Hand-over note after a visit to a tank and liner contractor and its hire depot

They weld polyethylene (PE) and polypropylene (PP) sheet on site and want a handheld plastic welding extruder. It melts welding rod, softens the joint with hot air and lays the bead in one pass. Volume is 2,000 a year. It is a professional tool in the upper middle of the market: price counts, but a failed seam costs more.

- Rod of 3 and 4 mm, fed from either side; at least 2 kg/h with 4 mm PE rod.
- Melt at 210 to 240 °C; 250 l/min of air, up to 300 °C.
- Mostly flat seams, other seam shapes now and then.
- One 230 V, 16 A socket with a CEE 7/7 plug is the only supply. Welding PE must not trip it.
- Ready within 15 minutes.
- It must not drive against frozen plastic, nor start by itself when the power returns.
- At most 8 kg without cord and stand, and 650 mm long: they work inside manholes.
- It is put down hot. The stand may cover 300 x 130 mm and must keep the hot end 70 mm off the floor.
- The air outlet gets knocked: 250 N from the side must not bend it.
- Heaters covered against a stray hand; metal that can be touched is earthed.
- The depot swaps drives, so the drive must come off at the standard 43 mm drill collar and 1/2-20 UNF spindle. Worn motor and heater parts are changed with hand tools.
- Sites are dry; the cord is dragged over concrete.

The maker builds small power tools. New tooling has to pay back at this volume, and assembly is by hand at benches.

**Design reasoning**

**What the bead asks for**

Two kilograms an hour of PE is 2.8 m of 4 mm rod a minute. I aim higher, because the feed will slip. Melting 2.9 kg/h takes about 560 W (700 kJ/kg). A screw at 580 rpm with 13 N m gives 790 W, which covers that and friction; I allow 20 N m at peak. I take 100 bar as the melt's design pressure. On a 16 mm screw that is 201 mm² x 10 N/mm² = 2 kN of thrust.

Heating 250 l/min of air by 280 K takes 1.4 kW. For knocks in the van I take 5 g.

**Where the air comes from**

A blower on the floor would take only motor and fan, less than 1 kg, off the tool. The heater has to stay near the joint, and the welder would drag a hose into the manhole. So the blower rides on top, tilted 15 degrees toward the nose, with a control box under its rear end.

The hot air could also heat the barrel on its way and save a heater. But air is set to suit the joint, and the melt needs a temperature of its own. The barrel therefore gets an 800 W coil heater and a thermocouple, with a knob from 220 to 320 °C. The die runs cooler than the barrel.

**Drawing rod in without a second drive**

Feed rollers of 20 mm would turn at 65 rpm, which needs another 9:1 reduction. Instead the screw's rear has a sharp thread of 7 mm pitch. At 580 rpm it draws 4.06 m a minute: 2.9 kg/h of 4 mm rod without slip. Two 5 mm inlets, one on each side, slant in at 30 degrees. Sloping grooves in a hardened sleeve wedge the rod into the thread, and a hardened ring in the neck's joint chops it.

The melting thread has a pitch of 14 mm. Its depth falls from 3 to 1.3 mm, a ratio of 2.3, and the screw runs with 0.1 mm a side in the barrel. At its 9.8 mm waist, 20 N m gives at most 108 MPa. Screw and barrel are nitrided 31CrMoV9. The barrel is thinnest, 2.3 mm, at the relief behind the die's thread: 10 MPa x 10.2 / 2.3 = 44 MPa. Its rear thread is left-hand, so that the screw's drag tightens it. A finned steel neck and a waist in the barrel hold heat back from the feed.

**Keeping 2 kN off the drive**

The thrust could run into the drive's collar bearing, a 6003. That bearing takes about half its 3.25 kN static rating axially, 1.6 kN, which is too little. A 51104 thrust bearing sits in the extruder instead, and the drive is spared the thrust.

This bearing is 35 mm across, between bores of 26 and 32 mm, so it could not be put into a single housing. There are three, turned from 6061, spigoted together and drawn up by four M4 screws. Thrust adds 500 N to each, 57 MPa. The rear housing is slit and clamps 14 mm of the 43 mm collar.

**From 16,000 to 580 rpm**

A brushed mains motor gives the power at low weight. The reduction is 27.6. In one stage an 8-tooth pinion would need a 221-tooth wheel, 133 mm across at module 0.6, and the gear case is 75 mm wide. Two stages, 8:50 and 12:53, fit. Both wheels and the countershaft are case-hardened 16MnCr5; the motor's pinion comes with its armature.

**Carrying and parking it hot**

A folded 4 mm stainless saddle on the middle housing carries box and blower. A long heater tube on that saddle alone would be a lever for every knock on the outlet. A stay therefore ties the air pipe to the barrel's front collar, and its slot slides 2 mm each way as the tube grows. The stand has a cradle under the gear case and an 8 mm pin in a plain hole under the feed housing.

The sole is a PTFE block with a channel 18 x 3 mm for flat seams. PTFE stands the melt, does not stick and can be carved for other seams.

**How it is made at 2,000 a year**

- Drive shells, blower handle and small controls are moulded, with draft and few slides.
- The gear case is die-cast, then its seats are machined.
- The extruder's housings are turned. Their bearing seats need a lathe anyway, so casting dies would save little.
- Saddle, box and the stand's base and cradle are laser-cut and folded.
- Heater tube, nose and air pipe are stainless and welded.

Motors, bearings, switches, triacs, heating elements, thermocouple, terminals, side handle and cord set are bought.

**Order of assembly**

1. Gears and bearings go into the gear case. Motor, switch and wires are laid in the open right shell, and the left shell closes it. Then the gear case is screwed on.
2. The thrust bearing's shaft washer is pressed onto the drive shaft on the bench, so that no force passes the balls. The shaft is screwed onto the spindle, which a 6 mm pin holds.
3. Screw, feed housing, sleeve, blade, neck and barrel follow, then heater, lagging, jacket, die and shoe.
4. The box is mounted open. The cables from drive and barrel go in, the blower is fitted and its flex connected, and the lid slides in last.

**Check against the brief**

Four changes named below are still to be worked out: a second guard, a thicker stay, a wider bend for the blower's flex, and a screw for the jacket's earth. The model that follows doesn't have them, and it may not be released without them.

*Output:* to be tested. Up to 30 % slip still leaves 2 kg/h. Both rod sizes pass the 5 mm inlets on either side; whether the thread grips 3 mm rod has to be tried.

*Melt and air:* the knob allows 1.9 kW against the 1.4 needed. Flow and melt temperature are to be tested.

*Seams:* the sole suits flat ones, but trial welds in PE and PP must show that they hold; other shapes need a carved shoe. The shoe turns all round but the air nozzle does not, so the tool is always led with the same side ahead.

*Supply:* to be tested. For PE I estimate air 8.2 A, drive 3.7, barrel 0.9 on average and blower 0.4, which make 13.2 A. If the drive has to draw its full 1,300 W, it takes 5.7 A and the sum is 15.2 A, still under the rating. With everything at full it is 19.1 A and the breaker may trip. Phase control costs current: 1,420 W at full wave would be 6.2 A. An element of 15.8 ohms would take 9.5 A for that heat, and the sum with the drive at full would be 16.5 A. So the element has 21 ohms, from 0.7 mm wire; its top heat falls to 1.9 kW.

*Ready time:* about ten minutes, to be tested.

*Cold start and restart:* a relay frees the drive seven minutes after the barrel passes 200 °C, and only with the trigger released; to be tested. Blower and heaters have latching switches and would come back on with the power. The box has no room for a 16 A no-volt switch, so the mains plug has a no-volt release, which keeps the whole tool off until its button is pressed; this too is to be tested. The button is at the socket, so after a power cut the welder may have to climb out of the manhole; the contractor must be asked about that.

*Mass:* about 7 kg against 8, but without the second guard; to be weighed with it. *Length:* met, 567 mm against 650.

*Stand:* met, 250 x 110 mm against 300 x 130. The shoe, turned to its lowest, is 86 mm above the floor, against 70.

*Side knock:* missed when hot. I estimate 140 MPa in the stay at 300 N, so 117 at 250 N. Its yield is 215 cold, but only about 110 at 300 °C. The stay must become thicker (6 mm instead of 5 would give 81 MPa) and then be tested hot.

*Covered heaters:* partly missed. Jacket and perforated guard hold off a grazing hand. The heater tube lies 2 mm below the guard's face, and a fingertip would reach it through windows 10 mm wide, so they are 4 mm wide. The air pipe, the heater's nose and the first 17.5 mm of the heater tube are bare. A second guard must cover them as far as the turning shoe leaves room, and come off in two screwed halves to free the tube's own screws; its shape and fixings have to be worked out, and it adds weight. How hot the jacket gets has to be tested, and both guards too, as narrow windows let less air through.

*Earthing:* every metal group has its path; to be tested on each tool.

*Drive swap:* 43 mm collar and 1/2-20 UNF spindle are met, but the swap is slow. The spanner flats lie inside the feed housing, so the air pipe's stay and the heater lead's clip are unscrewed and neck and feed housing come off first, and the cables of drive and barrel have to come out of the box. The spare must be the same drive, since the tool's supply and the cold-start lock run through its cables. The depot has yet to say whether it can work that way.

*Worn parts:* partly missed. The drive's brushes are reached under the left shell. The air element needs the blower and the second guard off, and five screws. The blower's motor is changed whole, since its brush leads are soldered. The barrel heater's leads are welded to cut-out and jacket, so changing it takes more than hand tools. Heater, cut-out, thermocouple and their lead come as one spare, welded by the maker. A screw must still replace the weld on the jacket; how it finds room beneath has to be worked out. Whether the blower's motor may count as one part is a question for the depot.

*Dry sites and cord:* met, with a heavy rubber cord, H07RN-F 3 x 2.5 mm²; the vents are open to rain.

*Cost:* not costed. Quotes must show whether moulds and casting die pay back at 2,000 a year.

Other weak spots are the motor pinion's tips, only 0.17 mm wide, and the gear bearings. At 13 N m the spindle's 698 carries 0.5 kN and lasts about 2,600 hours, and the countershaft's 626 an estimated 1,600. The blower's flex also bends tighter than is usual for it. Before release the pinion needs an endurance run, the depot must name the hours it expects, and the flex needs a wider bend.

design.py (build123d, millimetres) builds the pieces and their assembly, and ends with product, the parts list, where each made piece names the folder of its shop programs. Its other words: bodies: what moves as one, the first standing still; joins: how the copies of a body hold; joints: a tree, each at 0 in the pose drawn; couples: gears, screws, belts and cables; order: each copy with the way it comes from, and how far; show: about six seconds of the product at work; beside: lies by the product; in_place: wound, tied or threaded where it sits; yearly: how many are made in a year; spec: the ratings, loads, sizes and flows of such a product; drives: what moves each axis; tools: tool points with their payload; harnesses: wires and cables with their ends, holds and runs, cut to length. Part 1 of 7:

FILE: design.py
"""Handheld plastic welding extruder on its stand: drill, screw extruder, hot air blower and control box."""

import math
from functools import cache

from build123d import *


# ---- Stand: z up from the floor
BASE_L, BASE_W, BASE_H, BASE_T = 250, 110, 14, 2
POST_X, POST_D, POST_WALL = 97.5, 19, 1.5
FRONT_POST_TOP, CAP_T = 131, 2
CRADLE_L, CRADLE_GAP, CRADLE_TOP, CRADLE_T = 19, 77, 186, 3
REST_PIN_D, REST_PIN_L, REST_HOLE_D, REST_LEAD_IN = 8, 11, 8.5, 1.5  # the pin has a plain hole of its own under the feed housing

# ---- Side handle: it lies beside the stand; in its M8 socket it stands out to the far side, clear of the stand
SIDE_HANDLE_L, SIDE_GRIP_D, SIDE_END_D, SIDE_GUARD_X, SIDE_GUARD_D, SIDE_STUD_L, SIDE_COLLAR_L = 122, 33, 38, (8, 11), 58, 17, 6
SIDE_FLUTES, SIDE_FLUTE_X, SIDE_FLUTE_D = 16, (20, 108), 3

# ---- Frames. The tool's x runs along the screw from the collar's shoulder; the others lie in it.
TOOL_X, TOOL_Z, TOOL_TILT = 13, 196.5, 16
BLOWER_TILT, BOX_TILT, GRIP_TILT = 15, 4, 23
TOOL = Pos(TOOL_X, 0, TOOL_Z) * Rot(0, TOOL_TILT, 0)
BLOWER_AT = Pos(75.5, 0, 98.5) * Rot(0, BLOWER_TILT, 0)  # middle of the ring's rear face
BOX_AT = Pos(-91.5, 0, 40.5) * Rot(0, BOX_TILT, 0)  # lower rear edge
SWITCH_AT = Pos(-197.5, 0, -69) * Rot(0, GRIP_TILT, 0)  # front of the switch body
BLOWER, BOX, SWITCH = TOOL * BLOWER_AT, TOOL * BOX_AT, TOOL * SWITCH_AT

# ---- Drill: outer form
SEAM_LEAN = 10
BAND_REAR, BAND_FRONT = -103, -81.5  # where the two leaning seams cross the screw's axis
SHELL_WALL, PAD_DEEP, PAD_PROUD, CASE_WALL = 2.8, 1.1, 0.4, 2.5
DRAFT, RIB_DRAFT, CORE_DRAFT, CAST_STOCK, ROOT_R = 1, 0.6, 1.5, 0.5, 0.6
SHUT_OFF = 4  # the lean of faces on which a mould's halves shut


def seam(x, z):
    """x of the leaning seam through (x, 0) at the height z."""
    return x + z * math.tan(math.radians(SEAM_LEAN))


def seam_row(x, keel, lower, upper, ridge, half, crown):
    return (seam(x, keel), keel, seam(x, lower), lower, half, seam(x, upper), upper, half, seam(x, ridge), ridge, crown)


# A row: keel x, z; lower crease x, z, half width; upper crease x, z, half width; ridge x, z; crown of the flank.
# The shell's rows fan round the trigger, so the keel becomes the grip's front and the ridge its back.
SHELL_ROWS = (
    seam_row(BAND_REAR, -58.5, -41, 8, 25.5, 34.5, 2.5),
    (-138, -58, -137, -41, 34.5, -132, 8, 34, -130, 24, 2.5),
    (-157, -57.5, -158, -41, 33.5, -158, 8, 33, -158, 23.5, 2.5),
    (-171, -57.5, -175, -41, 32, -180, 8, 31, -184, 24, 2.5),
    (-178, -58, -185, -41.5, 29.5, -194, 8.5, 27.5, -202, 24, 2.5),
    (-181.5, -58.5, -190, -42.5, 28, -202, 10.5, 24, -213, 24.5, 2.5),
    (-184.5, -59, -194, -44, 26.5, -208.5, 12.5, 21, -223, 28.5, 2.5),
    (-187, -60, -197.5, -46.5, 24.5, -213, 8, 20, -231, 15.5, 2.5),
    (-189, -61.5, -200, -49.5, 22.5, -214, 0, 19.5, -222.5, 3.5, 2.5),
    (-190.5, -63.5, -202, -53, 20.5, -215, -9, 19, -221.5, -7, 2.5),
    (-192, -66, -203.5, -58, 18.5, -218.5, -21, 18, -226, -18, 2.5),
    (-194.5, -72, -205.5, -68, 16.5, -228, -47, 15.5, -238, -42.5, 2.5),
    (-199, -84, -209, -81, 15.5, -235, -69, 14.5, -245.5, -65, 2.5),
    (-202.5, -98, -213, -95, 15, -239, -88, 14, -250, -85, 2.5),
    (-209.5, -107, -218, -105, 14, -241.5, -102, 13.5, -252, -101, 2.2),
    (-213, -119, -222, -119, 13.5, -243, -119, 13, -253, -119, 2),
    (-215.5, -139, -225, -139, 13, -244.5, -139, 13, -254.5, -139, 2),
    (-212.5, -153, -223.5, -153, 13.5, -243.5, -152, 13.5, -254, -152, 2),
    (-207.5, -162.5, -221.5, -162.5, 14, -241.5, -162.5, 14, -251.5, -162.5, 2),
    (-209, -166.5, -222, -166.5, 14, -240.7, -166.5, 14, -250.3, -166.5, 2),
    (-214, -174.5, -223, -174.5, 14, -239, -174.5, 14, -248, -174.5, 2),
)
FOOT_Z = SHELL_ROWS[-1][1]
CASE_ROWS = (
    seam_row(BAND_FRONT, -59, -41, 8, 28.5, 35, 2.5),
    (-60, -54, -60, -35.5, 34.5, -60, 6.5, 34, -60, 27, 2.5),
    (-39, -47.5, -39, -32, 31, -39, 5.5, 31.5, -39, 25, 2.3),
    (-19, -40, -19, -27, 25.5, -19, 4.5, 27.5, -19, 23.5, 2),
    (0, -31.5, 0, -20, 19.5, 0, 3.5, 22.5, 0, 22.5, 1.5),
)
BAND_ROWS = (SHELL_ROWS[0], CASE_ROWS[0])
# Outlines seen from the side: x, z and a corner's radius
PAD_OUTLINE = ((-229, 33), (-222, 21), (-211, 12.5, 8), (-199, 6.5, 10), (-178, 6), (-184, -5.5), (-209, -6, 5), (-224, -36, 4),
               (-219, -47, 3), (-229, -77, 60), (-236, -107, 80), (-239.5, -132, 2), (-262, -141), (-262, 33))
PAD_GROOVES = (((-241, -42), (-231.5, -45), (-241, -61)), ((-251, -76), (-241, -78), (-249, -94)), ((-256, -107), (-246.5, -109), (-250, -126)))
COVER_OUTLINE = ((-213, 34), (-210.5, 22), (-193, 11.5, 10), (-139, 10, 2), (-133, 19, 4), (-124, 23.5), (-124, 34))
COVER_STEP = ((-220, 30), (-220, 9), (-168, 9), (-195, 30))
FIELD_X, FIELD_Y, FIELD_RAMP = -119, 35.3, 9  # flat in the flank, and the angle at which it runs out
LABEL_AT, LABEL_SIZE, LABEL_CORNER, LABEL_TILT = (-152.5, -20.3), (63, 35), 6, 7
VENTS = ((-208, -201.5, -9.5), (-210.5, -202, -15.5), (-214, -202.5, -21.5), (-216.5, -203, -27.5), (-219, -203, -33.5), (-217.5, -203, -39.5))  # from, to, z
VENT_W, VENT_LEAN = 3.2, 0.7
VENT_FIELD, VENT_FIELD_DEEP = ((-208.3, -7.3, 2.5), (-221.6, -34, 3), (-219.2, -42.2, 1.5), (-201.6, -42.2, 1), (-200.4, -7.3, 1)), 0.5  # the vents lie in a sunk field
HORN_SLOT, HANGING_EYE = ((-213, 19), (-202, 12.5)), ((-249.5, -143.5), (-249.5, -147))
WINDOW_X, WINDOW_Z, LEDGE_X, LEDGE_Y = (-199, -188), (-36, -9), -193.5, 28  # reversing window and its ledge
SLIDER_SCREW = (-191.2, -14.5)  # it locks the reversing slider in forward
BAND_SLOT_Z, BAND_SLOT_W = (-35, 2), 5.5
FAN_EYE_D, BAND_BOSS_D = 40, 8.6
CASE_SCREWS = ((-63, 25.5, 17.5), (-63, -25.5, 17.5), (-74, 14, -56.5), (-74, -14, -56.5))  # under the heads
CASE_BOSS_D, LUG_R, SCOOP_D = 11, 3.5, 8.6
PILOT_L, PILOT_BOSS_R = 18, 4  # in the shells
KEEL_PAD = ((-142, -50), (-136.5, -62.5), (-105, -62.5), (-105, -50))
PEG_D, PEG_L, PEG_ROOT_R, LIP_W, LIP_H = 7, 2, 0.4, 1.2, 1.5  # hollow pegs and a lip locate the housings on each other
GRIP_RIBS_Z, GRIP_RIB_Y = (-107.5, -125.5), 6
SHELL_SCREWS = ((-132, -49), (-178, -48.5), (-221, 13.5), (-236, -54), (-217, -97), (-219.5, -162))  # x, z; heads on the far side
SHELL_SCREW_Y, SHELL_SCREW_HOLE_D = 6, 4.3  # ISO 273 coarse, with draft
SHELL_PEG_D, SHELL_PEG_FIT, SHELL_PEG_PLAY = 6, 0.1, 0.7  # a hollow peg round each screw; room of the two that locate, and of the others
DATUM_PEG, SLOT_PEG = 1, 5  # the peg under the motor locates the shells, and the one in the foot, in a slot, lines them up
LONG_SCREWS, PILOT_STEP_Y = 2, 9  # the first two stand in tall bosses, whose pilots are stepped
COVER_NOSE_X, COVER_NOSE_Y, COVER_NOSE_Z = (-139, -99.4), 13, 19  # the cover runs on between the lugs
COVER_PIP_X, COVER_PIP_D, COVER_PIP_Z = -117, 6, (23, 26)  # a round boss on the nose
# The shells' sloping seat under the cover's rear end is cut back to a blunt land: x, y seen from above, and its span in z
COVER_SEAT_EDGE, COVER_SEAT_Z = ((-210.3, -1), (-210.1, 4), (-208.7, 8), (-204.7, 14), (-202, 17), (-194, 21.5), (-193, -1)), (12, 23)
COVER_LIP_X, COVER_LIP_Z, COVER_LIP_W = (-121, -111), (18.4, 20), 2.5
TONGUE_X, TONGUE_Z, TONGUE_W, TONGUE_T = (-215.5, -204), 13, 20, 2.2  # forked round the link
CAPACITOR_X, CAPACITOR_Z, CAPACITOR_W = (-165, -147), (-52.5, -45), 12.5
LINK_NOTCH_X, LINK_NOTCH_W = -197, 9.4  # the link cable leaves through this notch in the top cover
LINK_GRIP_AT, LINK_GRIP_LEAN = (-212, 0, 6), 15  # under the notch it is pressed into a fork of the near shell, and the screw in the horn draws two ribs of the far one onto it
LINK_GRIP_X, LINK_GRIP_PITCH, LINK_GRIP_T, LINK_FORK_H = (-16, 6.5), 4.6, 1.6, 3.5  # the ribs, from the cable's middle
LINK_GRIP_WEB = ((-18, -8), (0, 4))  # x and z: it joins the near rib to that screw's boss
LINK_GRIP = Pos(LINK_GRIP_AT) * Rot(0, LINK_GRIP_LEAN, 0)
COMB_X, COMB_Y, COMB_T, COMB_LEAD_IN = (-188, -170), 20, 1.4, 0.6  # a slotted rib beside the commutator, in the near shell
COMB_WIRE_Y, COMB_SLOTS = 23.5, ((-185.5, 1.6), (-182, 1.6), (-174.5, 4.4))  # x and width: the speed board's two leads and the bullet pair
DIAL_X, DIAL_Z, DIAL_D, DIAL_SWING, KNOB_SWING = -143, 24, 26, 135, 150
SPEED_BOARD_X, SPEED_BOARD_W, SPEED_BOARD_Z, BOARD_T, DIAL_STEM_D = (-161.5, -133), 40, 13.5, 1.6, 4.08
SPEED_SINK_X, SPEED_SINK_W, SPEED_SINK_T, SPEED_SINK_NOTCH = (-192.5, -163.5), 36, 2, (-182.5, 16)  # the notch keeps off the upper brush
SPEED_POSTS_X, SPEED_POST_Y, SPEED_POST_Z = (-144, -174), 11.5, SPEED_BOARD_Z + BOARD_T  # of the board and of the heat sink
CORD_X, CORD_D = -233, 10  # mains cord 3G2.5
RELEASE_L, RELEASE_W = 55, 52  # the no-volt release in the mains plug
LINK_D, FLEX_D = 9, 8  # link 4G1.5 and blower flex 3G1.5, silicone: no thinner flex carries 16 A
LEAD_D = 8  # heater lead, over its sleeve
HANK_LOBES, HANK_HALF_L, HANK_BEND_R, HANK_H = 7, 104, 45, 20  # the mains cord on the floor
CORD_CLAMP_Z = -154
CORD_CLAMP_SPAN, CORD_CLAMP_W, CORD_CLAMP_T, CORD_CLAMP_H, CORD_BITE = 18, 7.6, 2.5, 8, 0.6
GRIP_STRIP_AT, GRIP_STRIP_PITCH, GRIP_STRIP_W = (-234, -5, -117), 8, 16.5  # joins cord and link, with room on both sides for the slack of the earth cores
GRIP_STRIP_WEB, GRIP_STRIP_WIRE_Z = 6.4, 3.2  # above its foot
GRIP_STRIP_MOUTH_D, GRIP_STRIP_MOUTH_L = 5.2, 3.5  # takes a ferrule's collar
TRIGGER_TRAVEL, TRIGGER_W = 6.5, 16
SWITCH_DEEP, SWITCH_W, SWITCH_Z = 28, 19, (-26, 22)
SWITCH_TERMINAL, SWITCH_CAPACITOR_TERMINAL = (-17, 4), (-5, 7)  # x, y of the far pole's push-in terminals; the capacitor has a pair of its own
LOCK_X, LOCK_Z, LOCK_TRAVEL = -13, 4, 4

# ---- Drill: motor and gears
MOTOR_Z = -15
STACK_X, STATOR_D, STATOR_FLATS, STATOR_RIB_Z, ROTOR_D = (-169, -123), 60, 52, (-42.5, 8), 35
COMMUTATOR_X, COMMUTATOR_D, ROTOR_SHAFT_D, BRUSH_X = (-199, -183), 22, 10, -191
BRUSH_RING_X, BRUSH_RING_D = (-199, -194), 50
BRUSH_SECTION, BRUSH_L, BRUSH_SPRING_L, BRUSH_PEG = (10, 6), 10, 5.2, 7  # the peg of the blower's holders stands so far off the commutator
BRUSH_LUG_Y, BRUSH_LUG_Z, BRUSH_LUG_W, BRUSH_LUG_T = 7.5, 17, 6, 3  # the lug under the left shell takes the holder's screw
BRUSH_TAB_X, BRUSH_TAB_Y, BRUSH_TAB_Z = 3, 13, 24  # tip of the holder's tab
TAIL_BEARING_X, MOTOR_FAN_X, HEAD_BEARING_X = -208, (-97, -88), -84
PLATE_X = (-76, -68)
PLATE_SCREWS, PLATE_DOWELS = ((28, -3), (-28, -3), (15, -43), (-15, -43)), ((-29.5, -20), (0, -47))
PLATE_DOWEL_D, PLATE_DOWEL_L, DOWEL_PRESS = 3, 12, 0.02
PLATE_SIDE = ((12.5, -52, 35), (31.5, -40, 20), (34, -16.5, 65), (32, 5.5, 25), (23.5, 17.5, 10), (9, 24, 35))  # y, z and radius of the plate's corners
FELT_T, FELT_REBATE, FELT_PROUD = 3, 1.6, 1.5  # a felt ring round the plate keeps the grease in
MODULE_1, PINION_1, WHEEL_1, SHIFT_1 = 0.6, 8, 50, 0.45
PINION_1_TIP_D = 6.38  # cut back to a land of 0.17; the contact ratio is 1.27
MODULE_2, PINION_2, WHEEL_2, SHIFT_2 = 0.8, 12, 53, 0.35
BACKLASH = 0.05
WHEEL_1_X, WHEEL_2_X, COUNTER_END_X, COUNTER_BOSS_D = (-67, -57), (-55.5, -42.5), -40, 24
SPINDLE_BEARING, COUNTER_BEARING = "698", "626"  # 2600 and 1600 hours at 13 N m
CENTRES_1, CENTRES_2 = MODULE_1 * (PINION_1 + WHEEL_1) / 2, MODULE_2 * (PINION_2 + WHEEL_2) / 2
COUNTER_Z = (CENTRES_2**2 - CENTRES_1**2 + MOTOR_Z**2) / (2 * MOTOR_Z)
COUNTER_Y = math.sqrt(CENTRES_2**2 - COUNTER_Z**2)
COLLAR_D, COLLAR_L, COLLAR_BEARING_X, COLLAR_GROOVE_X = 43, 31, 17, (5, 7)  # European drill collar
CIRCLIP_GROOVE_D, CIRCLIP_GROOVE_W = 37, 1.6  # DIN 472
SPINDLE_NOSE_X, SPINDLE_THREAD, SPINDLE_PITCH, SPINDLE_THREAD_L = 41, 12.7, 1.27, 15  # 1/2-20 UNF
LOCK_PIN_X, LOCK_PIN_D = 36.5, 6.2  # a 6 mm pin through the clamp housing holds the spindle while the drive shaft is screwed on or off
MOTOR_RPM, BLOWER_RPM = 16000, 24000
SCREW_RPM = MOTOR_RPM * PINION_1 / WHEEL_1 * PINION_2 / WHEEL_2
# Ball bearings: bore, outside, width, inner ring's outside
BEARINGS = {"607": (7, 19, 6, 10.8), "608": (8, 22, 7, 12.5), "626": (6, 19, 6, 9.5), "696": (6, 15, 5, 8.9), "698": (8, 19, 6, 11.5),
            "6003": (17, 35, 10, 22.8), "6804": (20, 32, 7, 23.8)}
RING_PRESS, RING_SLIDE = 0.008, 0.008  # k5 seats and M7 pockets; H7 pockets take the bearings that come on their shafts
GEAR_END_FLOAT, ARMATURE_END_FLOAT = 0.2, 0.5  # under the loose bearings, in the bearing plate
WHEEL_1_BORE, WHEEL_2_BORE, WHEEL_PRESS, SPINDLE_D = 8, 14, 0.02, 20

# ---- Machining
COARSE = {3: (0.5, 2.5), 4: (0.7, 3.3), 5: (0.8, 4.2), 6: (1, 5), 8: (1.25, 6.8), 12: (1.75, 10.2)}  # ISO 261: pitch, tap drill
M4_WASHER, M5_WASHER, M6_WASHER = (4.3, 9, 0.8), (5.3, 10, 1), (6.4, 12, 1.6)  # ISO 7089: bore, outside, thickness
M4_SPRING_WASHER = (4.1, 7.6, 0.9)  # DIN 127 B
DRILL_POINT, TAP_ROOM = 140, 2  # degrees; pitches of core hole under a blind thread
KEYS = {8: (2, 1.2, 1), 12: (4, 2.5, 1.8), 14: (5, 3, 2.3)}  # DIN 6885 by shaft: width, depth in the shaft, in the hub
KEY_CHAMFER, KEYWAY_R = 0.25, 0.5  # a hardened hub's keyway is rounded above the key
UNDERCUT_W, UNDERCUT_DEEP, CENTRE_HOLE_D = 1, 0.2, 3  # at ground shoulders; 60 degree centres

# ---- Extruder: where each piece begins along the screw
CLAMP_X, CLAMP_STEP_X, THRUST_HOUSING_X, FEED_X, NECK_X, FLANGE_END_X = 17, 31.5, 45, 70, 114, 120
JACKET_X, FRONT_COLLAR_X, DIE_X, SHOE_BASE_X, SHOE_X, SOLE_X = 146, 273, 278, 281, 296, 312
CLAMP_D, CLAMP_STEP_D, THRUST_HOUSING_D, FEED_D, FLANGE_D = 65, 63, 66, 67, 68
FIN_D, FIN_ROOT_D, FIN_W, FIN_PITCH = 39, 31, 3.5, 7
JACKET_D, JACKET_WALL, FRONT_COLLAR_D = 38, 1, 43
SHOE_W, SHOE_H, SHOE_SCREW_Y, SHOE_SCREW_X, SHOE_LOCK_X = 40, 30, 13.5, 285.5, 287
BEAD_W, BEAD_H, BEAD_NOSE_Y, SHOE_BEVEL = 18, 3, 8, 4  # the sole's channel forms the bead, 1 m a minute at full output; the nose leads, toward +y
SHOE_INSERT, SOCKET_INSERT = (4, 8, 8), (8, 12, 12)  # steel threads: inside, outside, length
JACKET_SCREW_X, COLLAR_LOCK_ANGLES = 269, (60, -60)  # a screw ties the jacket to the front collar
CLAMP_SCREW, CLAMP_SLIT_W, JAW_CUT_W = (23.5, -9, -26.5), 2, 1
BOLT_R, NECK_ANGLES = 27, (45, 135, 225, 315)
TIE_ANGLES, TIE_HEAD_X = (25, 155, 205, 335), 87
INLET_X, INLET_ANGLE, INLET_D, ROD_D = 59, 30, 5, 4
INLET_SPOT_D, INLET_SPOT_DEEP, INLET_LEAD_IN = 6, 2, 0.4  # spot faces in the housings' joint start the drill; the feed housing's are countersunk for the rod
REST_X, SPOT_FACE_R, SPOT_FACE_D = 99, 32, 20  # where the feed housing lies on the stand
SOCKET_X = 101  # M8 handle socket on the far side
SPIGOT_D, SPIGOT_L, FEED_SPIGOT_L, SPIGOT_PLAY = 40, 2, 4, 0.2
O_RING_CORD, O_RING_SEAT_D, O_RING_SEAT_L = 1.5, 44, 1.15  # keeps the grease in the thrust bearing
RADIAL_X, THRUST_X, THRUST_D, THRUST_H, SCREW_SEAT_X = 43, 55, 35, 10, 84
SHANK_D, SHANK_L, SCREW_KEY_X = 12, 17, 75.5  # keyed shaft 12
DRIVE_FLATS, DRIVE_FLATS_X, DRIVE_FLATS_R = 19, 78, 5  # for a spanner; they run out gently before the seal's track
SHAFT_SEAL = (22, 32, 7)  # DIN 3760: shaft, seat, width
SLEEVE_X, BLADE_X, BLADE_T, SLEEVE_D, DOWEL_Z, DOWEL_D = 94, 112, 5, 38, 14.5, 4  # the blade spans the joint and centres the neck
DOWEL_L, DOWEL_SEATED = 32, 9.5  # it keeps sleeve and blade from turning
GROOVE_R, GROOVE_SLOPE, GROOVE_RIDGE = 16, 20, 0.4  # floor of the sleeve's grooves at their mouth
NOTCH_R, NOTCH_SLOPE = 9.6, 25  # the same of the blade's notches: they run out into the bore, where each crest nips the rod off
SCREW_D, BORE_D = 16, 16.2
FEED_THREAD_X, FEED_PITCH, FEED_ROOT_D, FEED_FLOOR_W, FEED_FLANK = (95, 123), 7, 11, 3.5, 30
MELT_THREAD_X, MELT_PITCH, MELT_ROOT_D, METER_ROOT_D, METER_X, MELT_CHANNEL_W = (127, 247), 14, 10, 13.4, 218, 11.5  # the root swells up to the metering zone
FEED_CHANNEL_X, MELT_CHANNEL_X = 91.5, 129  # where the channels cross +y; the first runs out into the second
BARREL_X, BARREL_D, BARREL_THREAD, DIE_THREAD, DIE_THREAD_L = 126, 25, 24, 20, 23  # M24 x 1.5 left-hand and M20 x 1.5 right-hand
WAIST_D, BARREL_FLATS, BARREL_FLATS_X = 21, 22, (156, 163)  # the waist holds heat back from the neck; the flats take a spanner
FINE_PITCH, RELIEF_W, JACKET_SPIGOT_L, COLLAR_SPIGOT_L = 1.5, 3, 3, 8
JACKET_END_X = FRONT_COLLAR_X - 0.5  # the sawn jacket ends short, so that the die always seals on the barrel
DIE_BORE, DIE_SPIGOT_D, DIE_GROOVE_D = 6, 14, 12
COIL_X, COIL_PITCH, COIL_TURNS, CUTOUT_X = 166, 7, 12, (253, 264)
COIL_BORE = BARREL_D - 0.05  # heater and thermocouple are coiled a little small, so that they grip
SENSOR_X, SENSOR_D, SENSOR_TURNS = COIL_X + 6.5 * COIL_PITCH, 1.5, 2  # between the coil's turns, with its tip where the barrel is hottest
LAGGING_X, LAGGING_BORE, LAGGING_D, LAGGING_GAP = (164, 252.5), 29, 35, 10  # it hugs the coil, and the leads lie in its gap
LAGGING_LAP_T, LAGGING_NOTCH_W = 0.8, 4  # a thin lap of it lies between coil and leads
LAGGING_NOTCHES = (((LAGGING_X[0], COIL_X + 10), 1), ((SENSOR_X - 8, SENSOR_X + 2), -1))  # x and side: the tails of heater and sensor come up through the lap
GAP_ANGLE, SENSOR_ANGLE = 180, 168  # the gap and the ends of heater and sensor lie a third of a turn from the jacket's hole, so that the leads reach it in wide bends
LEAD_X, LEAD_ANGLE, LEAD_HOLE_D = 156, 62, 10  # where the heater lead enters the jacket
CLIP_X, CLIP_ANGLE = 93, 44  # screw of the clip that relieves this lead
CLIP_W, CLIP_T, CLIP_LINER, CLIP_BEND, CLIP_REACH = 12, 0.8, 1.5, 1.5, 12.5
CLIP_AXIS_Z, CLIP_LEGS_T = {d: d / 2 + CLIP_LINER + CLIP_T for d in (LEAD_D, LINK_D)}, 2 * CLIP_T + 0.2

# ---- Blower: x along its own axis
HANDLE_X, HANDLE_REAR_D, HANDLE_FRONT_D, HANDLE_WALL, PANEL_X = -134, 59, 61.5, 2.5, (-130, -128)
HANDLE_BORE, TOWER_X = (52.9, 57.3), -109  # at the panel and at the mouth; top of the board's hollow towers
EAR_X, EAR_ANGLES, EAR_W = (-136.5, -129.5), (38, 47), 4.2
BLOWER_LABEL_X, BLOWER_LABEL_ANGLES, LABEL_T = (-111, -25), (60, 100), 0.3
HOLDER_T, RING_D, RING_L, RING_FLOOR, RING_SPIGOT_D, RING_END_X = 3, 96, 14.5, 10, 83, 24
RING_FLAT_Z = -45.5
RING_BORE, RING_SHAFT_HOLE_D, RING_SCREW_X = 76, 9, 2.5
DUCT_Y, DUCT_Z, DUCT_D, DUCT_LAND_Z = 3, -38.4, 3.5, -35.7  # two holes in a land of the bore take the element's leads past the impeller
DUCT_DEEP, DUCT_LEAD_IN, DUCT_EDGE = 8.5, 1, 0.5  # the pocket that leads to them, their countersinks and the pocket's broken edge
SLEEVING_BORE, SLEEVING_D, SLEEVING_X = 2.5, 3.3, (-16, 27)  # for 1.5 mm2 FEP wire; it reaches past plate and ring
DUCT_BEND_X, DUCT_BEND_R = -3.5, 7  # the leads step out from beside the motor in two quarter bends of three diameters
DUCT_ENTRY_Z = DUCT_Z + 2 * DUCT_BEND_R
LUG_Y, LUG_W, HOLDER_SCREW_R, HOLDER_SCREW_ANGLES = 34.5, 11, 43, (60, 120, 240, 300)
TAB_Y, TAB_Z, TAB_W = 10, -54, 46
FAN_CASE_D, CONE_X, CONE_END_X, CONE_END_D, CASE_SCREW_X = 88, 37, 64, 66, 19
FAN_PAD_X, FAN_PAD_W, FAN_PAD_R = 34, 22, 45.2
FAN_WALL_T, FAN_VANES, FAN_OUTLET_D, PLENUM_L = 2.5, 12, 47, 5  # the socket's bridge stands so far off the element that every channel gets air
FAN_WALL_X, SOCKET_BRIDGE_X = CONE_END_X - FAN_WALL_T, CONE_END_X - PLENUM_L - FAN_WALL_T
EARTH_EAR_Y, EARTH_EAR_W, RING_EARTH_AT = 39.5, 10, (RING_L / 2, 47, 0)  # the two ends of the heater tube's earth strap
BARRIER_T, TUBE_FLANGE_T, TUBE_SCREW_R, TUBE_SCREW_ANGLES = 4, 1.5, 30, (0, 90, 180, 270)
TUBE_X, TUBE_END_X, TUBE_D, TUBE_WALL = CONE_END_X + BARRIER_T + TUBE_FLANGE_T, 169.5, 53, 1
GUARD_X, GUARD_D, GUARD_T, GUARD_ROWS, GUARD_BARS, GUARD_PITCH, GUARD_WINDOW = (87, 170), 57, 1, 3, 28, 26, (23.5, 4)  # too narrow for a fingertip to reach the tube
NOSE_SHOULDER_X, NOSE_RING_X, NOSE_RING_D, NOSE_END_X, NOSE_END_D = 173, (176.5, 179), 34, 183, 29
PIPE_D, PIPE_WALL, PIPE_BEND_R = 16, 1.5, 16
STAY_T, STAY_PLAY, STAY_SLIDE = 5, 0.25, 2  # a stay ties the air pipe to the front collar; its slot lets the hot tube grow
STAY_OUTLINE = ((259, -8, 4), (279, -8, 4), (279, 12, 2), (283, 15, 2), (283, 21, 2), (272, 21, 4), (259, 8, 4))  # x, z, clear of the turning shoe
STAY_SHOULDER_D, STAY_SHOULDER_L, STAY_THREAD_L = 5.5, 8, 6  # shoulder screw DIN 923 M4
STAY_Y = FRONT_COLLAR_D / 2 + STAY_PLAY
PIPE_Y = STAY_Y + STAY_T + PIPE_D / 2
PIPE_CORNERS = ((285, PIPE_Y, 42), (278, PIPE_Y, 0), (298, PIPE_Y, 0))  # in the tool's frame; it ends on the shoe's line of travel, clear of its corners
NOZZLE_L, NOZZLE_T, NOZZLE_MOUTH, WELD_GAP = 11, 1, (24, 5.5), 0.14  # the flared mouth heats the bead's whole width
AIR_KNOB, BLOWER_SWITCH, CORD_GUARD_Z = (-2, 11), (16, 0), -19.3  # y, z on the rear panel
AIR_POT_BUSH, MELT_POT_BUSH, POT_DEEP, POT_SWITCH_DEEP = (10, 5), (7, 3.2), 8.5, 15  # thread and length of the bushes; depth behind the panel
AIR_SLOTS = ((-17.5, 2, 10.5, 6), (-14.5, 16, 8, 1), (-1.5, 22.5, 18, 1), (-1.5, -10.8, 16, 1), (14, -13.5, 12, 1), (12, -17.5, 9, 1))  # y, z, length, rows; clear of live tags
AIR_SLOT_W, AIR_SLOT_PITCH = 2.4, 4
AIR_KNOB_D, CORD_GUARD_D, CORD_GUARD_R, CORD_GUARD_ANGLE, CORD_GUARD_TURN = 10, 11, 44, 70, 25  # the guard is turned toward the flex's bush
FLEX_CLAMP_X, FLEX_CLAMP_SPAN, FLEX_CLAMP_W, FLEX_RIB_W = -121, 16, 6, 2  # a bridge, drawn down from underneath, grips the flex on a rib of the handle
FLEX_BED_X, FLEX_BED_Z, GUARD_ROOM_D = FLEX_CLAMP_X + 4.8, CORD_GUARD_Z - FLEX_D / 2 + CORD_BITE, 12.8  # the bed is hollowed for the guard's lip
FLEX_SCREW_Z = FLEX_BED_Z - HANDLE_WALL
BLOWER_BOARD_X, BLOWER_BOARD_SCREWS = -101, ((15, 16.5), (-15, -16.5))
BLOWER_MOTOR_X, BLOWER_STACK_X, BLOWER_STATOR_D, BLOWER_ROTOR_D = -74, (-45, -17), 46, 25
BRIDGE_T, BLOWER_SHAFT_D, BLOWER_BRUSH_X, BLOWER_BRUSH_SECTION = 6, 7, -62, (6, 4)
BLOWER_COMMUTATOR_X, BLOWER_COMMUTATOR_D = (-66, -55), 14
EARTH_TAB_Y, EARTH_TAB_L = -18, 8  # on the motor's frame
BRUSH_PLATE_W, BRUSH_PLATE_T, MOTOR_TAB_Z, MOTOR_TAB_FORK = 22, 2, 12, 4  # the motor's two tabs clasp the far edge of its brush plate
BLOWER_MOTOR_SCREW_Y, IMPELLER_X, IMPELLER_D, IMPELLER_BLADES = 17, (RING_FLOOR + 1, RING_END_X), 68, 9
ELEMENT_D, ELEMENT_END_X, PRONG_Y, ELEMENT_SOCKET_SCREW_Y = 49, 160, 6, 15
ELEMENT_TERMINAL_X, ELEMENT_TERMINAL_Z = SOCKET_BRIDGE_X - 7, -13  # the socket's terminals hang under the bridge, with their screws toward the outlet
MICA_X, MICA_D, MICA_T = (TUBE_X - TUBE_FLANGE_T, TUBE_END_X + 2), 50.2, 0.5
CHANNEL_D, ELEMENT_CHANNELS = 6, ((9, 6), (18.5, 12))  # radius, count

# ---- Control box: x along its floor
BOX_L, BOX_W, BOX_H, BOX_T = 105, 88, 45, 1
LID_KINK_X, LID_SLOPE, LID_LIP = 55, 10, 9
LID_SCREWS = ((31, 40.5), (82, 35.7))  # x, z
MELT_KNOB, MELT_KNOB_D = (-22, 14), 15  # y, z on the rear wall
BOX_SCREW_Y, BOX_SCREW_Z = 14, 19
TYPE_PLATE = ((2, 46), (-39, 39))
FLEX_BUSH, BREAKER, LEAD_BUSH = (25, 24), (0, 33), (31, 21)  # y, z on the rear wall, and on the front wall
LINK_BUSH, MAIN_SWITCH, READY_LAMP = (70, 21), (30, 24), (84, 24)  # x, z on the far wall
LINK_CLIP_SCREW, LINK_CLIP_TURN = (7.5, 36.5), 52  # under the far rear corner a clip keeps the link close to the drill and clear of the heater switch
BUSHES = {8: (14, 12.6, 6.5, 10), 9: (15.9, 14.3, 8, 12)}  # strain relief bushings by cable: hole, across its flats, head, tail
ROCKER_HOLE, ROCKER_DEEP, ROCKER_TAB_X, ROCKER_TILT = (19.2, 13), 17, 3.5, 10
BREAKER_NECK_D, BREAKER_DEEP, BREAKER_TAB_X = 10, 35, 5
STANDOFFS, STANDOFF_H = ((40, -35), (40, 28), (93, -35), (93, 28)), 8
CHASSIS_T, CHASSIS_X, CHASSIS_Y = 2, 35, (-40, 33)  # an angle that carries the board and ties the floor to the saddle
CHASSIS_Z = BOX_T + CHASSIS_T
BUFFER, BUFFER_SEAT = (41, 0), 3.4
STRIP_X, STRIP_Y, STRIP_PITCH, STRIP_W, STRIP_WIRE_Z = 16.5, 9, 10, 19, 4.5  # the screws for the blower flex lie clear of breaker and blower
EARTH_STUD, EARTH_TAG_TURNS = (22, -34), (5, 35, -45, 90)  # tags of the supply, of the strip, of the heater lead and of the lid, from +y
TIE_MOUNT, TIE_MOUNTS_Y, TIE_MOUNT_Z = (19, 9.5, 3.2), (8, -14), 30.3  # on the front wall, for the leads of thermocouple and lamp
LID_STUD = (22, -28)  # the lid's earth stud is welded on under the type plate; a washer round its flange lies on bare metal
STRIP_SCREWS = ((STRIP_X - STRIP_PITCH / 2, STRIP_Y), (STRIP_X + STRIP_PITCH / 2, STRIP_Y))
SADDLE_T, SADDLE_SCREW_X, SADDLE_WING, SADDLE_ROOT_X = 4, 53.5, 40, 33

# ---- Boards: x, y and hole of the pads that take wires, and where the power triacs stand
SPEED_PADS = {"switch": (-151.5, -17, 1.5), "coil": (-157.5, -17, 1.5)}
BLOWER_PADS = {"live": (1.5, 2, 2.7), "neutral": (-2, -16, 2.7), "element": (-10, 4, 2.7), "element return": (4.5, -16, 2.7),
               "motor": (0, -5, 1.5), "motor return": (12, -15, 1.5), "wiper": (16.5, -8, 0.9), "track": (10.5, -8, 0.9)}
CONTROL_PADS = {"live": (48.5, 28, 2)}
CONTROL_TABS = {"neutral": (60, 27.5, 0), "drive": (69.5, 9.8, 90)}  # x, y and turn of the tabs for the link
FLAT_TAB_W, FLAT_TAB_T, FLAT_TAB_L, SMALL_TAB_W = 4.8, 0.8, 6.4, 2.8  # quick-connect tabs, IEC 61210
BOARD_TAB_FOOT, BOARD_TAB_PITCH = 1.2, 5
BLOWER_TRIAC, CONTROL_TRIAC = (0, 9), (86, 6)
SPEED_TRIAC_X, TRIAC_KNEE = -157, 2  # this one lies on its back, with its legs bent down so far beyond their shoulders
TRIAC_PITCH, TRIAC_BACK, TRIAC_TAB_T, TRIAC_HOLE_Z = 5.45, 3.2, 1.5, 19  # TO-218
SINK_W, SINK_DEEP, SINK_H, SINK_BASE, SINK_FINS = 20, 11, 23, 3, (2.6, 6, 9.4)


# ======== Features that the pieces share. Each works on the part that is being built.

X, Y, Z = Vector(1, 0, 0), Vector(0, 1, 0), Vector(0, 0, 1)
CUT = Mode.SUBTRACT
FROM_FACE = (Align.CENTER, Align.CENTER, Align.MIN)


def sin(angle):
    return math.sin(math.radians(angle))


def cos(angle):
    return math.cos(math.radians(angle))


def tan(angle):
    return math.tan(math.radians(angle))


def around(radius, angles):
    """y, z of places on a circle about the x axis."""
    return [(radius * cos(a), radius * sin(a)) for a in angles]


def spread(count, first=0):
    return [first + 360 * k / count for k in range(count)]


def across(x):
    """Sketch plane at x, with y and z as its axes."""
    return Plane.YZ.offset(x)


def beside(y):
    """Sketch plane at y, with x and z as its axes."""
    return Plane.XZ.offset(-y)


def facing(at, way):
    """A place whose z points along way."""
    way = Vector(way)
    return Plane(at, x_dir=Y if abs(way.X) > 0.999 else X - way * way.X, z_dir=way).location


def outline(plane, corners):
    """A face from corners (u, v) or (u, v, radius)."""
    spots = [plane.from_local_coords((c[0], c[1], 0)) for c in corners]
    ends = []
    for k, (corner, spot) in enumerate(zip(corners, spots)):
        if len(corner) < 3:
            ends.append((spot, None, spot))
            continue
        back, ahead = (spots[k - 1] - spot).normalized(), (spots[(k + 1) % len(spots)] - spot).normalized()
        half = back.get_angle(ahead) / 2
        leg, rise = corner[2] / tan(half), corner[2] / sin(half) - corner[2]
        ends.append((spot + back * leg, spot + (back + ahead).normalized() * rise, spot + ahead * leg))
    edges = []
    for k, (start, middle, end) in enumerate(ends):
        if (start - ends[k - 1][2]).length > 1e-6:
            edges.append(Edge.make_line(ends[k - 1][2], start))
        if middle is not None:
            edges.append(Edge.make_three_point_arc(start, middle, end))
    return Face(Wire(edges))


def oblong(plane, u, v, radius=0):
    """A rectangle over the spans u and v."""
    return outline(plane, [(u[i], v[j], radius)[:3 if radius else 2] for i, j in ((0, 0), (1, 0), (1, 1), (0, 1))])


def slot(plane, a, b, width):
    """A slot whose round ends are centred on a and b."""
    a, b = Vector(*a), Vector(*b)
    along = (b - a).normalized() * (width / 2)
    side = Z.cross(along)
    return outline(plane, [(p.X, p.Y, width / 2) for p in (a - along - side, b + along - side, b + along + side, a - along + side)])


def folded(plane, path, t):
    """Section of a sheet that lies left of path and is bent at an inside radius of its thickness t."""
    spots = [Vector(*p) for p in path]
    lefts = [Z.cross((b - a).normalized()) for a, b in zip(spots, spots[1:])]
    near, far = [], []
    for spot, a, b in zip(spots, lefts[:1] + lefts, lefts + lefts[-1:]):
        other, bend = spot + (a + b) * (t / (1 + a.dot(b))), a.cross(b).Z
        radii = ((), ()) if a is b else ((2 * t,), (t,)) if bend > 0 else ((t,), (2 * t,))
        near.append((spot.X, spot.Y, *radii[0]))
        far.append((other.X, other.Y, *radii[1]))
    return outline(plane, near + far[::-1])


def drafted(face, run, draft=DRAFT):
    """A prism along run that widens by draft degrees a side."""
    return Solid.extrude_taper(face, run, -draft)


def turn(profile, y=0, z=0, mode=Mode.ADD):
    """Revolves corners (x, diameter) or (x, diameter, radius) about a line along x."""
    plane = Plane((0, y, z), x_dir=X, z_dir=-Y)
    revolve(outline(plane, [(c[0], c[1] / 2, *c[2:]) for c in profile]), Axis((0, y, z), X), mode=mode)


def land(start, end, d, rear=0, front=0):
    """Corners of a round from start to end, with a chamfer of that size at its rear and front."""
    return [(start, d - 2 * rear)] * bool(rear) + [(start + abs(rear), d), (end - abs(front), d)] + [(end, d - 2 * front)] * bool(front)


def bored(start, end, d, rear=0, front=0):
    """Corners of a bore, with a lead-in of that size at its rear and front."""
    return land(start, end, d, -rear, -front)


def journal(shoulder, end, d, lead=0.5):
    """Corners of a ground seat, undercut at its shoulder."""
    if shoulder < end:
        return land(shoulder, shoulder + UNDERCUT_W, d - 2 * UNDERCUT_DEEP) + land(shoulder + UNDERCUT_W, end, d, front=lead)
    return land(end, shoulder - UNDERCUT_W, d, rear=lead) + land(shoulder - UNDERCUT_W, shoulder, d - 2 * UNDERCUT_DEEP)


def centres(outside):
    """The inner contour of a shaft with a centre hole in each end."""
    start, end, deep = outside[0][0], outside[-1][0], CENTRE_HOLE_D / 2 / tan(30)
    return [(start, CENTRE_HOLE_D), (start + deep, 0), (end - deep, 0), (end, CENTRE_HOLE_D)]


def turned(outside, inside):
    """Revolves what lies between two contours, both listed along x."""
    turn([*outside, *inside[::-1]])


def upright(profile, mode=Mode.ADD):
    """Revolves corners (z, diameter) or (z, diameter, radius) about the z axis."""
    revolve(outline(Plane.XZ, [(c[1] / 2, c[0], *c[2:]) for c in profile]), Axis.Z, mode=mode)


def block(x, y, z, mode=Mode.ADD):
    extrude(oblong(Plane.XY.offset(min(z)), x, y), abs(z[1] - z[0]), dir=Z, mode=mode)


def bosses(places, way, d, length, draft=0, mode=Mode.ADD):
    """Round bosses from each place along way; they widen by draft degrees a side."""
    with Locations(*[facing(at, way) for at in places]):
        if draft:
            Cone(d / 2, d / 2 + length * tan(draft), length, align=FROM_FACE, mode=mode)
        else:
            Cylinder(d / 2, length, align=FROM_FACE, mode=mode)


def holes(places, way, d, depth, draft=0):
    bosses(places, way, d, depth, draft, CUT)


def drilled(places, way, d, depth):
    """Blind holes that end in the drill's point."""
    holes(places, way, d, depth)
    with Locations(*[facing(Vector(at) + Vector(way) * depth, way) for at in places]):
        Cone(d / 2, 0, d / 2 / tan(DRILL_POINT / 2), align=FROM_FACE, mode=CUT)


def tapped(places, way, d, depth):
    """Blind coarse threads over their core holes."""
    pitch, core = COARSE[d]
    drilled(places, way, core, depth + TAP_ROOM * pitch)
    holes(places, way, d, depth)


def pocket(x, y, z, way, number, end_float=0):
    """A ball bearing's pocket as places, way, diameter, depth."""
    return [(x, y, z)], way, BEARINGS[number][1] + RING_SLIDE, BEARINGS[number][2] + end_float


def lead_in(places, way, d, size=0.5):
    holes(places, way, d + 2 * size, size, draft=-45)


def inside_corners(part, sharper=40):
    """The edges at which the faces of a part meet in a hollow corner."""
    seen, corners = {}, ShapeList()
    for face in part.faces():
        for edge in face.edges():
            normal = face.normal_at(edge @ 0.5)
            if edge in seen and seen[edge].cross(normal).dot(edge % 0.5) > 0 and seen[edge].get_angle(normal) > sharper:
                corners.append(edge)
            seen[edge] = normal
    return corners


def ticks(swing, count, middle=90):
    """Angles of a scale's ticks."""
    return [middle - swing + 2 * swing * k / (count - 1) for k in range(count)]


def engrave(plane, centre, radii, angles, width):
    """Radial ticks, 0.3 deep, in the face that lies on a plane."""
    for ends in zip(*[around(r, angles) for r in radii]):
        extrude(slot(plane, *[Vector(centre) + end for end in ends], width), 0.3, both=True, mode=CUT)

def moulded_ticks(place, radii, angles, width=0.8):
    """Round-bottomed radial ticks about a place on a face."""
    with BuildPart(mode=Mode.PRIVATE) as tick:
        turn([(radii[0], 0), *[(r, width, 0.4 * width) for r in radii], (radii[1], 0)], z=0.05)
    add([place * Rot(0, 0, angle) * tick.part for angle in angles], mode=CUT)


def key_floor(shaft):
    return shaft / 2 - KEYS[shaft][1]


def keyseat(x, length, shaft):
    """A seat for a round-ended key, DIN 6885 A, open toward +y."""
    width = KEYS[shaft][0]
    reach = (length - width) / 2
    extrude(slot(beside(key_floor(shaft)), (x - reach, 0), (x + reach, 0), width), 2 * width, dir=Y, mode=CUT)


def keyway(span, shaft, corner=0):
    """A hub's keyway, DIN 6885, toward +y."""
    width, _, deep = KEYS[shaft]
    extrude(oblong(across(span[0]), (0, shaft / 2 + deep), (-width / 2, width / 2), corner), span[1] - span[0], dir=X, mode=CUT)


def pan(x, half, floor, rim, t):
    """A sheet with all four edges folded from the floor's outside to the rim, with relieved corners."""
    way = 1 if rim > floor else -1
    ends = [(x[0], rim), (x[0], floor), (x[1], floor), (x[1], rim)][::way]
    sides = [(-half, rim), (-half, floor), (half, floor), (half, rim)][::way]
    relief, gap = 2 * t + 0.2, 0.2  # the brake needs open corners
    extrude(folded(beside(0), ends, t), half - relief, dir=Y, both=True)
    extrude(folded(across(x[0] + relief), sides, t), x[1] - x[0] - 2 * relief, dir=X)
    wall = (floor + way * relief, rim)
    for end, inward in zip(x, (1, -1)):
        block((end, end + inward * t), (t + gap - half, half - t - gap), wall)
        block(x, (inward * half, inward * (half - t)), wall)


def tip_d(module, teeth, shift):
    return module * (teeth + 2 + 2 * shift)


def gear_face(x, module, teeth, shift, outside=None):
    """Involute teeth, 20 degrees, with one tooth on +y; outside is the diameter of tips that are cut back."""
    pitch = module * teeth / 2
    base, root, tip = pitch * cos(20), pitch - (1.25 - shift) * module, (outside or tip_d(module, teeth, shift)) / 2

    def involute(r):
        angle = math.acos(min(base / r, 1))
        return math.degrees(math.tan(angle) - angle)

    half = math.degrees((module * (math.pi / 2 + 2 * shift * tan(20)) - BACKLASH) / (2 * pitch)) + involute(pitch)
    start = max(base, root)
    radii = [start + (tip - start) * f for f in (0, 0.15, 0.4, 0.7, 1)]
    foot, edges = half - involute(start), []

    def spot(r, angle):
        return Vector(x, r * cos(angle), r * sin(angle))

    for middle in spread(teeth):
        for side in (-1, 1):
            edges.append(Edge.make_spline([spot(r, middle + side * (half - involute(r))) for r in radii]))
            if root < start:
                edges.append(Edge.make_line(spot(root, middle + side * foot), spot(start, middle + side * foot)))
        land = half - involute(tip)
        edges.append(Edge.make_three_point_arc(spot(tip, middle - land), spot(tip, middle), spot(tip, middle + land)))
        edges.append(Edge.make_three_point_arc(spot(root, middle + foot), spot(root, middle + 180 / teeth), spot(root, middle + 360 / teeth - foot)))
    return Face(Wire(edges))


# ======== The drill's flowing bodies


def even(rows, count):
    """Rows at even steps, on curves that pass through the given ones and never overshoot them."""
    steps = [max(math.dist(a[:2], b[:2]), math.dist(a[8:10], b[8:10])) for a, b in zip(rows, rows[1:])]
    rates = [[(v - u) / h for u, v in zip(a, b)] for a, b, h in zip(rows, rows[1:], steps)]
    slopes = [rates[0], *([2 * p * q / (p + q) if p * q > 0 else 0 for p, q in zip(a, b)] for a, b in zip(rates, rates[1:])), rates[-1]]
    out = []
    for i in range(count):
        s, k = i * sum(steps) / (count - 1), 0
        while k < len(steps) - 1 and s > steps[k]:
            s, k = s - steps[k], k + 1
        t, h = s / steps[k], steps[k]
        out.append([(1 + 2 * t) * (1 - t) ** 2 * a + t * (1 - t) ** 2 * h * p + t * t * (3 - 2 * t) * b + t * t * (t - 1) * h * q
                    for a, b, p, q in zip(rows[k], rows[k + 1], slopes[k], slopes[k + 1])])
    return out


def ribs_of(rows, wall, count):
    """Keel, creases, ridge and crown of each section, moved in by wall."""
    rows, out = even(rows, count), []
    for k, r in enumerate(rows):
        keel, lower, upper, ridge = Vector(r[0], 0, r[1]), Vector(r[2], r[4], r[3]), Vector(r[5], r[7], r[6]), Vector(r[8], 0, r[9])
        up = (ridge - keel).normalized()
        inward = [up, -up]
        if 0 < k < count - 1:
            sense = math.copysign(1, rows[1][0] - rows[0][0])
            runs = [Vector(rows[k + 1][i] - rows[k - 1][i], 0, rows[k + 1][i + 1] - rows[k - 1][i + 1]).normalized() for i in (0, 8)]
            inward = [runs[0].cross(Y) * sense, runs[1].cross(Y) * -sense]
        out.append((keel + inward[0] * wall, lower + (inward[0] * 0.45 - Y * 0.9) * wall,
                    upper + (inward[1] * 0.45 - Y * 0.9) * wall, ridge + inward[1] * wall, r[10]))
    return out


def flank(keel, lower, upper, ridge, crown, side):
    """One side of a section: two round shoulders, drafted from the middle plane, and the crowned face between them."""
    def shoulder(edge, crease):
        run = crease - edge
        return edge + Vector(0.04 * run.X, 0.75 * run.Y, 0.04 * run.Z)

    curves = ((keel, shoulder(keel, lower), lower), (lower, (lower + upper) / 2 + Y * (2 * crown), upper), (upper, shoulder(ridge, upper), ridge))
    return [Edge.make_bezier(*[Vector(p.X, side * p.Y, p.Z) for p in curve]) for curve in curves]


def shifted(rib, by):
    return (*[p + by for p in rib[:4]], rib[4])


@cache
def sleeve_body(rows, wall=0, rear=0, front=0):
    """A body that is closed all round; rear and front move its ends along x."""
    ribs = ribs_of(rows, wall, 2 * len(rows) - 2)
    ribs[0], ribs[-1] = shifted(ribs[0], X * rear), shifted(ribs[-1], X * front)
    return Solid.make_loft([Wire(flank(*rib, 1) + flank(*rib, -1)) for rib in ribs])


@cache
def pistol_body(wall=0, past=0.2):
    """The +y half of the pistol body, wall inside its skin; it reaches past the middle plane."""
    ribs = ribs_of(SHELL_ROWS, wall, 56)
    if wall:
        ribs[0] = shifted(ribs[0], X)
    wires = []
    for keel, lower, upper, ridge, crown in ribs:
        back = [Vector(p.X, -past, p.Z) for p in (ridge, upper, lower, keel)]
        wires.append(Wire(flank(back[3], lower, upper, back[0], crown, 1) + [Edge.make_line(a, b) for a, b in zip(back, back[1:])]))
    x, y = seam(FIELD_X, -50), FIELD_Y - wall
    field = Solid.extrude(outline(Plane.XY.offset(-50), [(-190, y), (x, y), (x + 30, y + 30 * tan(FIELD_RAMP)), (-190, y + 10)]), (seam(0, 70), 0, 70))
    return (Solid.make_loft(wires) - field).split(Plane((0, -2, FOOT_Z + max(wall, 0) + 0.01), z_dir=(0, -sin(RIB_DRAFT), cos(RIB_DRAFT))))


def through_side(corners, draft=DRAFT):
    """An outline seen from the side, carried through the +y half."""
    return drafted(outline(beside(-4), corners), Y * 50, draft)


# ======== Standard parts


def make_socket_screw(d, length):  # ISO 4762
    head, key = {3: (5.5, 2.5), 4: (7, 3), 5: (8.5, 4), 6: (10, 5)}[d]
    with BuildPart() as screw:
        upright([(-length, 0), (-length, 0.76 * d), (0.12 * d - length, d), (0, d), (0, head), (0.9 * d, head), (d, 0.9 * head), (d, 0)])
        with BuildSketch(Plane.XY.offset(d)):
            RegularPolygon(key / 2, 6, major_radius=False)
        extrude(amount=-0.55 * d, mode=CUT)
    return screw.part


def make_set_screw(d, length):  # ISO 4026
    with BuildPart() as screw:
        upright([(-length, 0), (-length, 0.76 * d), (0.12 * d - length, d), (0, d), (0, 0)])
        with BuildSketch():
            RegularPolygon(d / 4, 6, major_radius=False)
        extrude(amount=-0.39 * length, mode=CUT)
    return screw.part


def cross_screw(d, length, head, high, point, tip):
    with BuildPart() as screw:
        upright([(-length, 0), (-length, tip), (point - length, d), (0, d), (0, head), (high, head, 0.55 * high), (high, 0)])
        with BuildSketch(Plane.XY.offset(high)):
            Rectangle(0.5 * head, 0.2 * d)
            Rectangle(0.2 * d, 0.5 * head)
        extrude(amount=-0.55 * high, mode=CUT)
    return screw.part


def make_pan_screw(d, length):  # ISO 7045
    return cross_screw(d, length, *{3: (5.6, 2.4), 4: (8, 3.1)}[d], 0.12 * d, 0.76 * d)


def make_tapping_screw(d, length):
    return cross_screw(d, length, 1.9 * d, 0.83 * d, 0.8 * d, 0.2 * d)


def make_stay_screw():  # DIN 923; its shoulder seats on z = 0
    top = STAY_SHOULDER_L + 2.4
    with BuildPart() as screw:
        upright([(-STAY_THREAD_L, 0), *land(-STAY_THREAD_L, 0, 4, rear=0.5), *land(0, STAY_SHOULDER_L, STAY_SHOULDER_D), (STAY_SHOULDER_L, 8.5), (top, 8.5, 0.5), (top, 0)])
        block((-5, 5), (-0.5, 0.5), (top - 1.2, top), CUT)
    return screw.part


def make_weld_stud():  # ISO 13918 PT, M4 x 8
    with BuildPart() as stud:
        upright([(0, 0), *land(0, 1, 5.5, front=0.25), *land(1, 2, 3.54), *land(2, 8, 4, front=0.42), (8, 0)])
    return stud.part


def make_nut(d, flats, high):
    with BuildPart() as nut:
        with BuildSketch():
            RegularPolygon(flats / 2, 6, major_radius=False)
        extrude(amount=high)
        upright([(0, d), (0, flats), (0.5, 1.18 * flats), (high - 0.5, 1.18 * flats), (high, flats), (high, d)], Mode.INTERSECT)
    return nut.part


def make_lock_nut(d, flats, hexagon):  # ISO 10511
    with BuildPart() as nut:
        add(make_nut(d, flats, hexagon))
        upright([(hexagon, d), (hexagon, 0.95 * flats), (d + 1, 0.8 * flats), (d + 1, d)])
    return nut.part


def make_spring_washer():  # DIN 127 B, pressed flat
    bore, outside, t = M4_SPRING_WASHER
    with BuildPart() as washer:
        add(make_ring(bore, outside, t))
        block((0, outside), (-0.15, 0.15), (0, t), CUT)
    return washer.part


def make_push_on_ring():  # its three teeth bend and bite the stem; they are drawn flat
    with BuildPart() as ring:
        add(make_ring(3.7, 9, 0.25))
        with PolarLocations(2, 3):
            Cylinder(1, 1, mode=CUT)
    return ring.part


def make_thread_insert(d, outside, length):  # its slotted end lies on z = 0
    with BuildPart() as insert:
        upright([*land(0, length, outside, 0.3, 0.1 * outside), (length, d), (0, d)])
        block((-outside, outside), (-0.06 * outside, 0.06 * outside), (0, 0.1 * outside), CUT)
    return insert.part
